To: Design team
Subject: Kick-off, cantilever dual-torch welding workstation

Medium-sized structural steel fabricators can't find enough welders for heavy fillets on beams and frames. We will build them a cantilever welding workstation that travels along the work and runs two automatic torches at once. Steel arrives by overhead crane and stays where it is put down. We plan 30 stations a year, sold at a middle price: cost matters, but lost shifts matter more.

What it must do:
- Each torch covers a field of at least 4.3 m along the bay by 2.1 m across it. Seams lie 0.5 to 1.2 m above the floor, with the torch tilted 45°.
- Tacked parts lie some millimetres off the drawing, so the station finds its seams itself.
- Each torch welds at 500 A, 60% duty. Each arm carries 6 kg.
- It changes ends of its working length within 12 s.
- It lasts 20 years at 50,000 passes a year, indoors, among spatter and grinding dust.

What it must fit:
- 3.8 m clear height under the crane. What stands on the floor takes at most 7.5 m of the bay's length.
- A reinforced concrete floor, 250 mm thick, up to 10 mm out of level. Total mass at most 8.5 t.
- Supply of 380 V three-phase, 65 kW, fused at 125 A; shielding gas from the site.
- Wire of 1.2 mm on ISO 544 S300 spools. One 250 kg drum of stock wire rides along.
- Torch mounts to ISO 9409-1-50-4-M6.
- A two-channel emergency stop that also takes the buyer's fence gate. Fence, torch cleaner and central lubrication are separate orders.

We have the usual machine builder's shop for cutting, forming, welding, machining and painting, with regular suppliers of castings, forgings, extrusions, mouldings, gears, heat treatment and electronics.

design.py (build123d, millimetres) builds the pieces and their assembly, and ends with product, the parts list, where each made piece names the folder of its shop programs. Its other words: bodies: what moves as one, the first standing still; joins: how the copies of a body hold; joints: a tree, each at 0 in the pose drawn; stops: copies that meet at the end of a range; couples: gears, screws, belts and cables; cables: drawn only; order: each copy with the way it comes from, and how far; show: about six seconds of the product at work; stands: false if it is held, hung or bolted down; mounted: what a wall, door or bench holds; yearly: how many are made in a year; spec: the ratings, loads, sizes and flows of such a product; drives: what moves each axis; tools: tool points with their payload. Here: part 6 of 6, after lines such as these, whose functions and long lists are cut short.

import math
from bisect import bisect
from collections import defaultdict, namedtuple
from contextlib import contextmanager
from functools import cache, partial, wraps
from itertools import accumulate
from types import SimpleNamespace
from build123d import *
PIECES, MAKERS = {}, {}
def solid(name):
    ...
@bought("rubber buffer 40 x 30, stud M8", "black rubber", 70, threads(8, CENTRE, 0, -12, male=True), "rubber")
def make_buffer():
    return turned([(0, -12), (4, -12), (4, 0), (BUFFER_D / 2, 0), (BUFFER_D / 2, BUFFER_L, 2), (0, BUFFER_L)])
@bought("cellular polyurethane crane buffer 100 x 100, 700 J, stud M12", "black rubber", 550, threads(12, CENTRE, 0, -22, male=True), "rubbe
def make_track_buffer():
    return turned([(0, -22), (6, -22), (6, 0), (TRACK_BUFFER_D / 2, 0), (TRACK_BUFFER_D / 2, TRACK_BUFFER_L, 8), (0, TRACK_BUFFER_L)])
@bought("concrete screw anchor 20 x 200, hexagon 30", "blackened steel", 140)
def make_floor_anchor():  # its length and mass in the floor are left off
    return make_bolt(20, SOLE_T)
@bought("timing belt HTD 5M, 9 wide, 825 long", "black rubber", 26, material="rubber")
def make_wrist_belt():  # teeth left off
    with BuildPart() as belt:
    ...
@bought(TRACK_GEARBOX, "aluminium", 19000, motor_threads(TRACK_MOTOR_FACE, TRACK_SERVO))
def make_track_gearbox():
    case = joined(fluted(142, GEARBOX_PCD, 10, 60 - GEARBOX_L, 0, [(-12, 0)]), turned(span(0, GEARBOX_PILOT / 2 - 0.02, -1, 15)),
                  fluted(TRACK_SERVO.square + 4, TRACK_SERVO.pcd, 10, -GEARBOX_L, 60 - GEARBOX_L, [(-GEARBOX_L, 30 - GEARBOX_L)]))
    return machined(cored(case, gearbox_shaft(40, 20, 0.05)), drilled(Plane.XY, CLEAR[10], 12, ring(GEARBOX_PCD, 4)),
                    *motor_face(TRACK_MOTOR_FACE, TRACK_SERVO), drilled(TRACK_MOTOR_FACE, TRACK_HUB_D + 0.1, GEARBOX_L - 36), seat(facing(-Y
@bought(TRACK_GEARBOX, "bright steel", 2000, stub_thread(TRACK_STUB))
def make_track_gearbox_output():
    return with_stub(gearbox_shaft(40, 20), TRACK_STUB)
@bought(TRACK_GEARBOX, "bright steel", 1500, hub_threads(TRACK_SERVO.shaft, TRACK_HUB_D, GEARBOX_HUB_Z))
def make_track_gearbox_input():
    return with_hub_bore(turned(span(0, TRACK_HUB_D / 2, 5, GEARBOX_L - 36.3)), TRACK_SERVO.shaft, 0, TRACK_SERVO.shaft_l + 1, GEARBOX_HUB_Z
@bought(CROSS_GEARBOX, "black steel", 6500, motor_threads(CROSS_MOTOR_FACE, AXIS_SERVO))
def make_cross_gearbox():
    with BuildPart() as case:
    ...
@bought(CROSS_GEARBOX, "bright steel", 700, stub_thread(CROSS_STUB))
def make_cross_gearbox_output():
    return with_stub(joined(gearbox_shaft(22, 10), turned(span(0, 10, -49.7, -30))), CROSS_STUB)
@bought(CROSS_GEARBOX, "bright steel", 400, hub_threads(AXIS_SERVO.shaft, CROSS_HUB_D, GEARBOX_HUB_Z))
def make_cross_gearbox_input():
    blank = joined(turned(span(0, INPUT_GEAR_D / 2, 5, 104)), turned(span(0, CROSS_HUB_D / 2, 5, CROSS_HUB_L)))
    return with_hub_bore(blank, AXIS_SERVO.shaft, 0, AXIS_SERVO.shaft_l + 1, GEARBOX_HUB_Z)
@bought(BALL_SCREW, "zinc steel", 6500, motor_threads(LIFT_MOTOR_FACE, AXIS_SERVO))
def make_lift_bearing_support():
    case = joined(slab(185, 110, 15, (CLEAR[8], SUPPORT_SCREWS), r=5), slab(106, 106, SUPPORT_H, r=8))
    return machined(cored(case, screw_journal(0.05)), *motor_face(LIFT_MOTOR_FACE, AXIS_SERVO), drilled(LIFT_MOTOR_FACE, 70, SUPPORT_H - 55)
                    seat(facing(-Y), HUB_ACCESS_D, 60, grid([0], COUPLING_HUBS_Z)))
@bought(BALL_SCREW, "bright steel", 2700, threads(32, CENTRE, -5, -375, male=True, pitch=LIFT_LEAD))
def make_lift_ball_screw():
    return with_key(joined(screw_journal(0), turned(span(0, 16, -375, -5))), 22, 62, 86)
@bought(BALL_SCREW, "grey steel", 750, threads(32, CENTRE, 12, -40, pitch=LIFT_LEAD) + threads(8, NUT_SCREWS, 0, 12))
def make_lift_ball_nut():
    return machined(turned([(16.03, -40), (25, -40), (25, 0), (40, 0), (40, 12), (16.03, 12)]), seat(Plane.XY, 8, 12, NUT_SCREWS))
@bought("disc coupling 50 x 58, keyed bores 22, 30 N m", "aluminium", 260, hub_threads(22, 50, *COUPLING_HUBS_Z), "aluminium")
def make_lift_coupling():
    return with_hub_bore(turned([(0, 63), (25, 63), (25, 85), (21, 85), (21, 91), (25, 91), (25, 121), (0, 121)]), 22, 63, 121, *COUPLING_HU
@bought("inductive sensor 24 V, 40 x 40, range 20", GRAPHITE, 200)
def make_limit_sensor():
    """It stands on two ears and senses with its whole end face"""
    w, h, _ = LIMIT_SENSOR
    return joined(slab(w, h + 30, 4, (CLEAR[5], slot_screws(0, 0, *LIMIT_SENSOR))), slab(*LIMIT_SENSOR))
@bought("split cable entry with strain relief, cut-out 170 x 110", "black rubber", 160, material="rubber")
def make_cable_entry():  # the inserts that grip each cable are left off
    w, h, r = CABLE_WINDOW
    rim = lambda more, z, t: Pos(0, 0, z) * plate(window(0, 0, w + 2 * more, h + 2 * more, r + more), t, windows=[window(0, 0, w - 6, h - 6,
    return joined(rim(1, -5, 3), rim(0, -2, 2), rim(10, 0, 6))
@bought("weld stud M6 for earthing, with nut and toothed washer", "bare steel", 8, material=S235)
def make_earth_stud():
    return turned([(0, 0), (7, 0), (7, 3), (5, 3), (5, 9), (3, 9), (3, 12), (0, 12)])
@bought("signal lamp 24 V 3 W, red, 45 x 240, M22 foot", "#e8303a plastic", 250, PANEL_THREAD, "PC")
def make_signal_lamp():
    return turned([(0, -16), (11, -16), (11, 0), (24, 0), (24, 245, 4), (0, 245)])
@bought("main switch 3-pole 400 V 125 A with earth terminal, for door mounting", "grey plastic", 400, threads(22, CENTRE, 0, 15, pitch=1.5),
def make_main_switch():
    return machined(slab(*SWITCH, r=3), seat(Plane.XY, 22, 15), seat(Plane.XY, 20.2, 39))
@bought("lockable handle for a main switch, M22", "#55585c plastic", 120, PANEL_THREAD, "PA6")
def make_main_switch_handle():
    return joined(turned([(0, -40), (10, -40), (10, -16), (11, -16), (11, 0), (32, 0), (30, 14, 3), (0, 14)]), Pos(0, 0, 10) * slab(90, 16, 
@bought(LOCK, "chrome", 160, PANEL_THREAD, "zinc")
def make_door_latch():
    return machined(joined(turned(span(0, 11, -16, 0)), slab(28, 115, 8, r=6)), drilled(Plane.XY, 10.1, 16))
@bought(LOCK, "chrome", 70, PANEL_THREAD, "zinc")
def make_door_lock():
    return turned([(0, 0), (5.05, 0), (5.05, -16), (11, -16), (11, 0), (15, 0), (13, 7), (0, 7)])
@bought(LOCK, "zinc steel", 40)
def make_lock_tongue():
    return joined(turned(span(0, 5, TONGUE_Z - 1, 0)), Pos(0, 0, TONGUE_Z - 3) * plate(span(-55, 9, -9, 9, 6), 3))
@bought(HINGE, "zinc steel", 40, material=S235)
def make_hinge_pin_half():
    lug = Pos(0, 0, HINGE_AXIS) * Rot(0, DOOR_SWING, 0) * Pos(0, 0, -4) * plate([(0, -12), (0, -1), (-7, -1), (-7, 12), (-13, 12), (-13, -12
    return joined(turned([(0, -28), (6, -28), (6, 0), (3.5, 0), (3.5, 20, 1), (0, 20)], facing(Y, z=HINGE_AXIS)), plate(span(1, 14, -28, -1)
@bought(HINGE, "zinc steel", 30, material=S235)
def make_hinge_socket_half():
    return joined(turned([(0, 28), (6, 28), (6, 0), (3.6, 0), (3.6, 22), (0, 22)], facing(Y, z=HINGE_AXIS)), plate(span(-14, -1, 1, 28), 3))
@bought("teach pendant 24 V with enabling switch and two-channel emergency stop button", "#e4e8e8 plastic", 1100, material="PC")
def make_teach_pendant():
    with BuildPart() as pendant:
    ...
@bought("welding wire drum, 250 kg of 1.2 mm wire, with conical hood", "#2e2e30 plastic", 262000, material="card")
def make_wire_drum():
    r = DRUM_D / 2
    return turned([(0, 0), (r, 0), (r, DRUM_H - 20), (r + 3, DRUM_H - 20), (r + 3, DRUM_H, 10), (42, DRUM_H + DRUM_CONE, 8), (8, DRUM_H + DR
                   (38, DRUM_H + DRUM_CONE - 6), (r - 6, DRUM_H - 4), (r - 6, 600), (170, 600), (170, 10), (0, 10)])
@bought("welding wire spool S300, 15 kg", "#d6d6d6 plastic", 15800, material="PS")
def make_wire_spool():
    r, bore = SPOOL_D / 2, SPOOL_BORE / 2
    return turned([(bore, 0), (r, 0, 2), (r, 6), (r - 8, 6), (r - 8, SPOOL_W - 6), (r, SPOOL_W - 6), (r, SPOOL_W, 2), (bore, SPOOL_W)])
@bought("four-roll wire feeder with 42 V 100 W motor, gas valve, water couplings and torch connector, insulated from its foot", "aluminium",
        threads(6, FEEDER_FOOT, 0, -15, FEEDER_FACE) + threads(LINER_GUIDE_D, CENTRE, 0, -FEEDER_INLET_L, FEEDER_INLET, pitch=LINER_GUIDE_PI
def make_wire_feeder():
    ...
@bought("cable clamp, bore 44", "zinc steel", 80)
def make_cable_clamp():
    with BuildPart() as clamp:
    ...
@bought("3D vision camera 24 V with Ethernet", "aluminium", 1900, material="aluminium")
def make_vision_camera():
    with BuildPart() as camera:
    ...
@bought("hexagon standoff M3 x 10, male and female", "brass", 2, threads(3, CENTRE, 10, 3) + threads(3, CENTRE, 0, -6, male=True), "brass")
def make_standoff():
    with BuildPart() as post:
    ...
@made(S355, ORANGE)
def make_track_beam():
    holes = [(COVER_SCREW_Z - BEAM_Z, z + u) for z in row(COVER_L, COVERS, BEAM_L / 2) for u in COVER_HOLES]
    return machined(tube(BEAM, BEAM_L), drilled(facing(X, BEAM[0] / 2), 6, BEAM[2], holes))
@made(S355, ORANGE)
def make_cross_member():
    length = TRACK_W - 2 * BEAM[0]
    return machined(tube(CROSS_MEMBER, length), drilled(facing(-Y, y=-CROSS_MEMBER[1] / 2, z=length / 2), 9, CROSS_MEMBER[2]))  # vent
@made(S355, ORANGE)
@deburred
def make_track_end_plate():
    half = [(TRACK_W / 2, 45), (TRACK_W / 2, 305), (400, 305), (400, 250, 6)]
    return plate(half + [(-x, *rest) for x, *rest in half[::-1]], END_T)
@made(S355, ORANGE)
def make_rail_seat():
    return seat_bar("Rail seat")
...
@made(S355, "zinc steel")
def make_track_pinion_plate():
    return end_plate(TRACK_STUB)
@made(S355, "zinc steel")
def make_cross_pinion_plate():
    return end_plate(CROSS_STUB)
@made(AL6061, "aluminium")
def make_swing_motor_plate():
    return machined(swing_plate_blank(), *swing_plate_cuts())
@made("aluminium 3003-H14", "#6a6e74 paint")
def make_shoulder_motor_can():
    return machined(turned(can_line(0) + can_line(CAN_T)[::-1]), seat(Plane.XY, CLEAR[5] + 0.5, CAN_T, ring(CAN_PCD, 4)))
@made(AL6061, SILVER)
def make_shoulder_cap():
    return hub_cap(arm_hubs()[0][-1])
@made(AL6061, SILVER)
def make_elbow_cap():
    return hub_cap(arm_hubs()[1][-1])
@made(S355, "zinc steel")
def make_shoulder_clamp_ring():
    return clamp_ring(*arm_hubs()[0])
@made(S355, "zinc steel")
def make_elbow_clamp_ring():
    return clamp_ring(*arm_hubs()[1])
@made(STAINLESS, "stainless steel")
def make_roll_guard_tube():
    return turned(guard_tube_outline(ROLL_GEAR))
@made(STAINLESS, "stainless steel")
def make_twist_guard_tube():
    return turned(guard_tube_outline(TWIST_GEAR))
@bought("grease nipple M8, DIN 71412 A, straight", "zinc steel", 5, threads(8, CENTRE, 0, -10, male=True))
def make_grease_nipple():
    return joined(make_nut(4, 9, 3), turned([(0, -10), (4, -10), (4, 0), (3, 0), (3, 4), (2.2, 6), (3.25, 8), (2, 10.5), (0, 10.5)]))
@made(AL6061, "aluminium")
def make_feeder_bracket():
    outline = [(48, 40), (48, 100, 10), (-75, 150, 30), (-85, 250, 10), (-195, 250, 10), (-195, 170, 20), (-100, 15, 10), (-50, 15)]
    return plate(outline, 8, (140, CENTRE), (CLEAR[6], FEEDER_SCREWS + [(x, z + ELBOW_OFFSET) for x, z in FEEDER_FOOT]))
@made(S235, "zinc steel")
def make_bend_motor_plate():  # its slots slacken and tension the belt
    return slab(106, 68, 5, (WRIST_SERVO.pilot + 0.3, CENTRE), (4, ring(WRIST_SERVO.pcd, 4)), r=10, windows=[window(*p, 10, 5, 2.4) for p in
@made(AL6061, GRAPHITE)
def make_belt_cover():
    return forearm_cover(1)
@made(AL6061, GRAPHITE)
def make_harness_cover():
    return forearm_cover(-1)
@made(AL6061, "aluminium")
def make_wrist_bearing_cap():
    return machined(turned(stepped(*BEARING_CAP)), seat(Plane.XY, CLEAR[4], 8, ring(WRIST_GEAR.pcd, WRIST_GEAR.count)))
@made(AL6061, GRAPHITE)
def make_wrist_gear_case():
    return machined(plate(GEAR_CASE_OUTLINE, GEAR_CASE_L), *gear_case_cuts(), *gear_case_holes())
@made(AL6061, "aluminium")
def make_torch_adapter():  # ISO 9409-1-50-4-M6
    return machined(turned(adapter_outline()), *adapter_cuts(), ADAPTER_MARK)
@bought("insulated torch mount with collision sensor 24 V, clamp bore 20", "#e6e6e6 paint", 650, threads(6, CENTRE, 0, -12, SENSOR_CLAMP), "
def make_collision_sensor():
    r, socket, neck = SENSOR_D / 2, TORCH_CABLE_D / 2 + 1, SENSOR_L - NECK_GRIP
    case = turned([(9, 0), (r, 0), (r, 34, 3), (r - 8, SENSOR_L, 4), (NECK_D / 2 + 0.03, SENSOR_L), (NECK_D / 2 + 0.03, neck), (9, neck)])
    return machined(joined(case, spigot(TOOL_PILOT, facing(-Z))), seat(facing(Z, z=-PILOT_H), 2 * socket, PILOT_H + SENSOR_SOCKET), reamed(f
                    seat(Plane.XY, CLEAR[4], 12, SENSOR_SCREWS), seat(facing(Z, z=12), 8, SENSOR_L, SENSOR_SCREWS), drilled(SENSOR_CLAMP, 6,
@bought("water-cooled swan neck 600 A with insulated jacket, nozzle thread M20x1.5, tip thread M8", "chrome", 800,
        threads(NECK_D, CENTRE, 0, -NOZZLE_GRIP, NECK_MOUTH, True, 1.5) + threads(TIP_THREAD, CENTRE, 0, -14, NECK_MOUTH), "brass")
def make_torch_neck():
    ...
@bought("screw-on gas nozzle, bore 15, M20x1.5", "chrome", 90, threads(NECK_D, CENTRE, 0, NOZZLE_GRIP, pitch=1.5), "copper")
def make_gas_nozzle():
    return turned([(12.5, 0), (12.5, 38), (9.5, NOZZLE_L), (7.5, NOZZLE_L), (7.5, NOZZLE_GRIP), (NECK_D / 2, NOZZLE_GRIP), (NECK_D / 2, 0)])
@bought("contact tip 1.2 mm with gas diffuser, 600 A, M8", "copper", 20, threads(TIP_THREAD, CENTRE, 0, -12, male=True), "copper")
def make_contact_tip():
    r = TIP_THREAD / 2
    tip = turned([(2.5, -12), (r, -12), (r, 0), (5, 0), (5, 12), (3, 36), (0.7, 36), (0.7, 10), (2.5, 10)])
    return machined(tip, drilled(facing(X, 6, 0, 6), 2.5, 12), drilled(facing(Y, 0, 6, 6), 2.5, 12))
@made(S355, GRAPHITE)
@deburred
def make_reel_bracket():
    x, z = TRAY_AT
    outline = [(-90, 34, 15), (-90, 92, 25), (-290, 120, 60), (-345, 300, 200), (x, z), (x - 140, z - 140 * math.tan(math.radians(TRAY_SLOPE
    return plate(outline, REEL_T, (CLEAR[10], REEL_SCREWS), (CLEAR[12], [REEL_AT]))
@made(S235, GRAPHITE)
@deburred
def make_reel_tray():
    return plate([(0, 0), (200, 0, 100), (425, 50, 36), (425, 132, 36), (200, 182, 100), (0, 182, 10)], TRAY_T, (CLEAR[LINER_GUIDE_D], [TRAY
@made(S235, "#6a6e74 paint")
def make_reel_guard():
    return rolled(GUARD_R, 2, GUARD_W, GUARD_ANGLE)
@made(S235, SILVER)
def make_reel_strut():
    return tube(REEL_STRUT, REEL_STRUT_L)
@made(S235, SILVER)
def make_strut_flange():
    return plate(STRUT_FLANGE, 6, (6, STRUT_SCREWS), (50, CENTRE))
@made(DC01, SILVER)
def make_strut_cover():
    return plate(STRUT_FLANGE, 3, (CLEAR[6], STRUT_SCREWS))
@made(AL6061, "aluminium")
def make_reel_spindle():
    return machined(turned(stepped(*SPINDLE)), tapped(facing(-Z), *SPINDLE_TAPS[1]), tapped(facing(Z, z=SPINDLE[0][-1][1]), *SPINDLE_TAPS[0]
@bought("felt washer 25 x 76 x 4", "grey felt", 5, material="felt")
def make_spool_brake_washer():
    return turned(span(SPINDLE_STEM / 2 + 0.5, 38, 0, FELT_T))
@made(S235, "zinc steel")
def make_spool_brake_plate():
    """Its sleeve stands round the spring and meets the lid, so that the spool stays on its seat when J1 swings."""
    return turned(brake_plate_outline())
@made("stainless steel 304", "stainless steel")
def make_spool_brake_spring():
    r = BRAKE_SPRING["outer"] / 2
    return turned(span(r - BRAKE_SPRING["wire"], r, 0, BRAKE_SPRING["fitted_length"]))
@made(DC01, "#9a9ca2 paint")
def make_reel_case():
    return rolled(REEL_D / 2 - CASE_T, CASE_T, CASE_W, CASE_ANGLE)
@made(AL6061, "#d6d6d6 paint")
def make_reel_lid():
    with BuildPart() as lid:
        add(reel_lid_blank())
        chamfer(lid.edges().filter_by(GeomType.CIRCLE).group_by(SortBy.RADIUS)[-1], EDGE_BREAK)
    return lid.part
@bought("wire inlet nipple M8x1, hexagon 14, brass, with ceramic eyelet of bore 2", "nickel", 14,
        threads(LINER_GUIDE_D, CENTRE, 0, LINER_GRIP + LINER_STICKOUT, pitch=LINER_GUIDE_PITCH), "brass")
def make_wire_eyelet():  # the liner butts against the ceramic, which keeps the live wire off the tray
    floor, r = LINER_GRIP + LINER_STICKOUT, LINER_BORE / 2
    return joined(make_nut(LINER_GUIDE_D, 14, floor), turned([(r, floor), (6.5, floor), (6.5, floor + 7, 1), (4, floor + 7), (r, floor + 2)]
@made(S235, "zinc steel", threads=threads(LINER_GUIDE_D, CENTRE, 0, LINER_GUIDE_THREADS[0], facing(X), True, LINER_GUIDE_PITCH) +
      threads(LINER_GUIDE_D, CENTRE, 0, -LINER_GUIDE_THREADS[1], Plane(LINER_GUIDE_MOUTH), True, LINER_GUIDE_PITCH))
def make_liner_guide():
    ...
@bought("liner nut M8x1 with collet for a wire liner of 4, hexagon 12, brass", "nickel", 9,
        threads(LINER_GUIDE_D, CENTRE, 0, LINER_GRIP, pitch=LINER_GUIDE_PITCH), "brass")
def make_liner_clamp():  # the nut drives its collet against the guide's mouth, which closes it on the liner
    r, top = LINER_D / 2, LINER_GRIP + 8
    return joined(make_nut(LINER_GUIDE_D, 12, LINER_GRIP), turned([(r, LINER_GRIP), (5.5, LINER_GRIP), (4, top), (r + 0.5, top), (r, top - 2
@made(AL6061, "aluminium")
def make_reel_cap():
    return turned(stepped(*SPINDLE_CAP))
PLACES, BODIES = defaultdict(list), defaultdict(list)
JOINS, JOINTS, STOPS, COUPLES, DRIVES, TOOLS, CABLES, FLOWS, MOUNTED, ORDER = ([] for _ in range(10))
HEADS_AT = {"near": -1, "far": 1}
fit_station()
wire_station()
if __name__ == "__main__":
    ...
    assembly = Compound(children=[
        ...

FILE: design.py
        *[place * solid("Liner guide nut") for place in PLACES["Liner guide nut"]],  # Liner guide nut
        *[place * solid("Liner clamp") for place in PLACES["Liner clamp"]],  # Liner clamp
        *[place * solid("Reel bracket") for place in PLACES["Reel bracket"]],  # Reel bracket
        *[place * solid("Reel tray") for place in PLACES["Reel tray"]],  # Reel tray
        *[place * solid("Reel strut") for place in PLACES["Reel strut"]],  # Reel strut
        *[place * solid("Strut flange") for place in PLACES["Strut flange"]],  # Strut flange
        *[place * solid("Strut cover") for place in PLACES["Strut cover"]],  # Strut cover
        *[place * solid("Reel case") for place in PLACES["Reel case"]],  # Reel case
        *[place * solid("Reel guard") for place in PLACES["Reel guard"]],  # Reel guard
        *[place * solid("Reel spindle") for place in PLACES["Reel spindle"]],  # Reel spindle
        *[place * solid("Reel cap") for place in PLACES["Reel cap"]],  # Reel cap
        *[place * solid("Wire eyelet") for place in PLACES["Wire eyelet"]],  # Wire eyelet
        *[place * solid("Wire spool") for place in PLACES["Wire spool"]],  # Wire spool
        *[place * solid("Spool brake plate") for place in PLACES["Spool brake plate"]],  # Spool brake plate
        *[place * solid("Spool brake washer") for place in PLACES["Spool brake washer"]],  # Spool brake washer
        *[place * solid("Spool brake spring") for place in PLACES["Spool brake spring"]],  # Spool brake spring
        *[place * solid("Reel lid") for place in PLACES["Reel lid"]],  # Reel lid
        *[place * solid("Cap screw M12x35") for place in PLACES["Cap screw M12x35"]],  # Cap screw M12x35
        *[place * solid("Hood skirt") for place in PLACES["Hood skirt"]],  # Hood skirt
        *[place * solid("Hood top") for place in PLACES["Hood top"]],  # Hood top
        *[place * solid("Cable post") for place in PLACES["Cable post"]],  # Cable post
        *[place * solid("Cable post arm") for place in PLACES["Cable post arm"]],  # Cable post arm
        *[place * solid("Post divider") for place in PLACES["Post divider"]],  # Post divider
        *[place * solid("Chain hanger") for place in PLACES["Chain hanger"]],  # Chain hanger
        *[place * solid("Boom chain run") for place in PLACES["Boom chain run"]],  # Boom chain run
        *[place * solid("Boom chain loop") for place in PLACES["Boom chain loop"]],  # Boom chain loop
    ])


def both_arms(cross, lift, *turns):
    return {f"{side} {axis}": value for side in HEADS_AT for axis, value in zip(("cross", "lift", "J1", "J2", "J3", "J4", "J5", "J6"), (cross, lift, *turns))}


product = {
    "name": "Cantilever dual-torch welding workstation",  # without its fence, torch cleaning station and central lubrication
    "yearly": 30,

    "pieces": PIECES,
    "bodies": dict(BODIES),
    "joins": JOINS,
    "joints": JOINTS,  # the arms' own ranges; the controller keeps J2 under 125 for the hood (141 with the lift down), and feeder and torch off the reel, its liner guide and the hood
    "stops": STOPS,
    "couples": COUPLES,
    "drives": DRIVES,
    "tools": TOOLS,
    # 380 V three-phase, 110 A, fused at 125 A on the site: three 90 C cores of 70 mm2 (140 A as grouped) and earth of 35, from the site box's isolator through the track chain
    # and the main switch to two 80 A contactors in series in each cabinet. These feed its drives and one power source, the upper ones also the cooler and the rear fans.
    # Earth: a terminal on each panel, with a lead of its own to each door, the column, the rear box and each arm plate, and a core to every motor.
    # 24 V, 20 A in each cabinet, tapped off ahead of the contactors: controller, brake board, safety relays, vision computer, switch, pendant, cameras, sensors, lamp and fan.
    # Welding rail, 14 to 39 V, 500 A at 60% duty: 95 mm2 from each power source to its feeder, and 185 mm2 back from the work through the track chain. The 42 V, 5 A feeder lead goes with it.
    # Gas comes from the site to each feeder's valve; water runs from the cooler to each feeder and back. Without flow in its circuit a power source gives no current;
    # level and heat go to the upper controller. The torch cable holds the current core in its water hose (11), the other hose (8), wire and gas (9) and the collision sensor's pair.
    # Each motor has one hybrid cable for phases, earth, brake and encoder. Track motor (12 A, 36 peak): track drive. Cross and lift (6 A, 18 peak): an axis drive each.
    # J1 to J6 (9 A down to 1.6 A): the six-axis amplifier, by a power and a signal harness and the connector box. Brakes, 0.3 to 0.9 A: one channel of the brake board each.
    # Network: cameras, vision computer, controllers and power sources meet at the switch. The pendant plugs into the lower controller, which hands its stop and enabling contacts to the safety relay.
    # Stop, two channels: the buttons on pendant and site box, and the fence's gate and buttons that plug in there, open the safety relay. The controllers ramp down and set the brakes;
    # after 0.5 s each output relay takes the torque off every drive and drops both contactors, either of which cuts mains and brake board. A welded one bars the restart.
    "cables": CABLES,
    "order": ORDER,
    "show": [{"move": {"track": -600, **both_arms(-400, -60, 15, 65, -40, 0, -110, 180)}, "seconds": 1.5},
             {"move": {"track": -2700}, "seconds": 2, "steady": True},
             {"move": both_arms(-1500, -60, -20, 65, -40, 25, -110, 120), "seconds": 1.5, "steady": True},
             {"move": {"track": 0, **both_arms(0, 0, 0, 0, 0, 0, 0, 0)}, "seconds": 1.5}],
    "spec": {"grams": 7300000, "volts": 380, "watts": 65000, "flows": FLOWS},
    "stands": False,  # the boom would tip it without its floor anchors
    "mounted": MOUNTED,
}
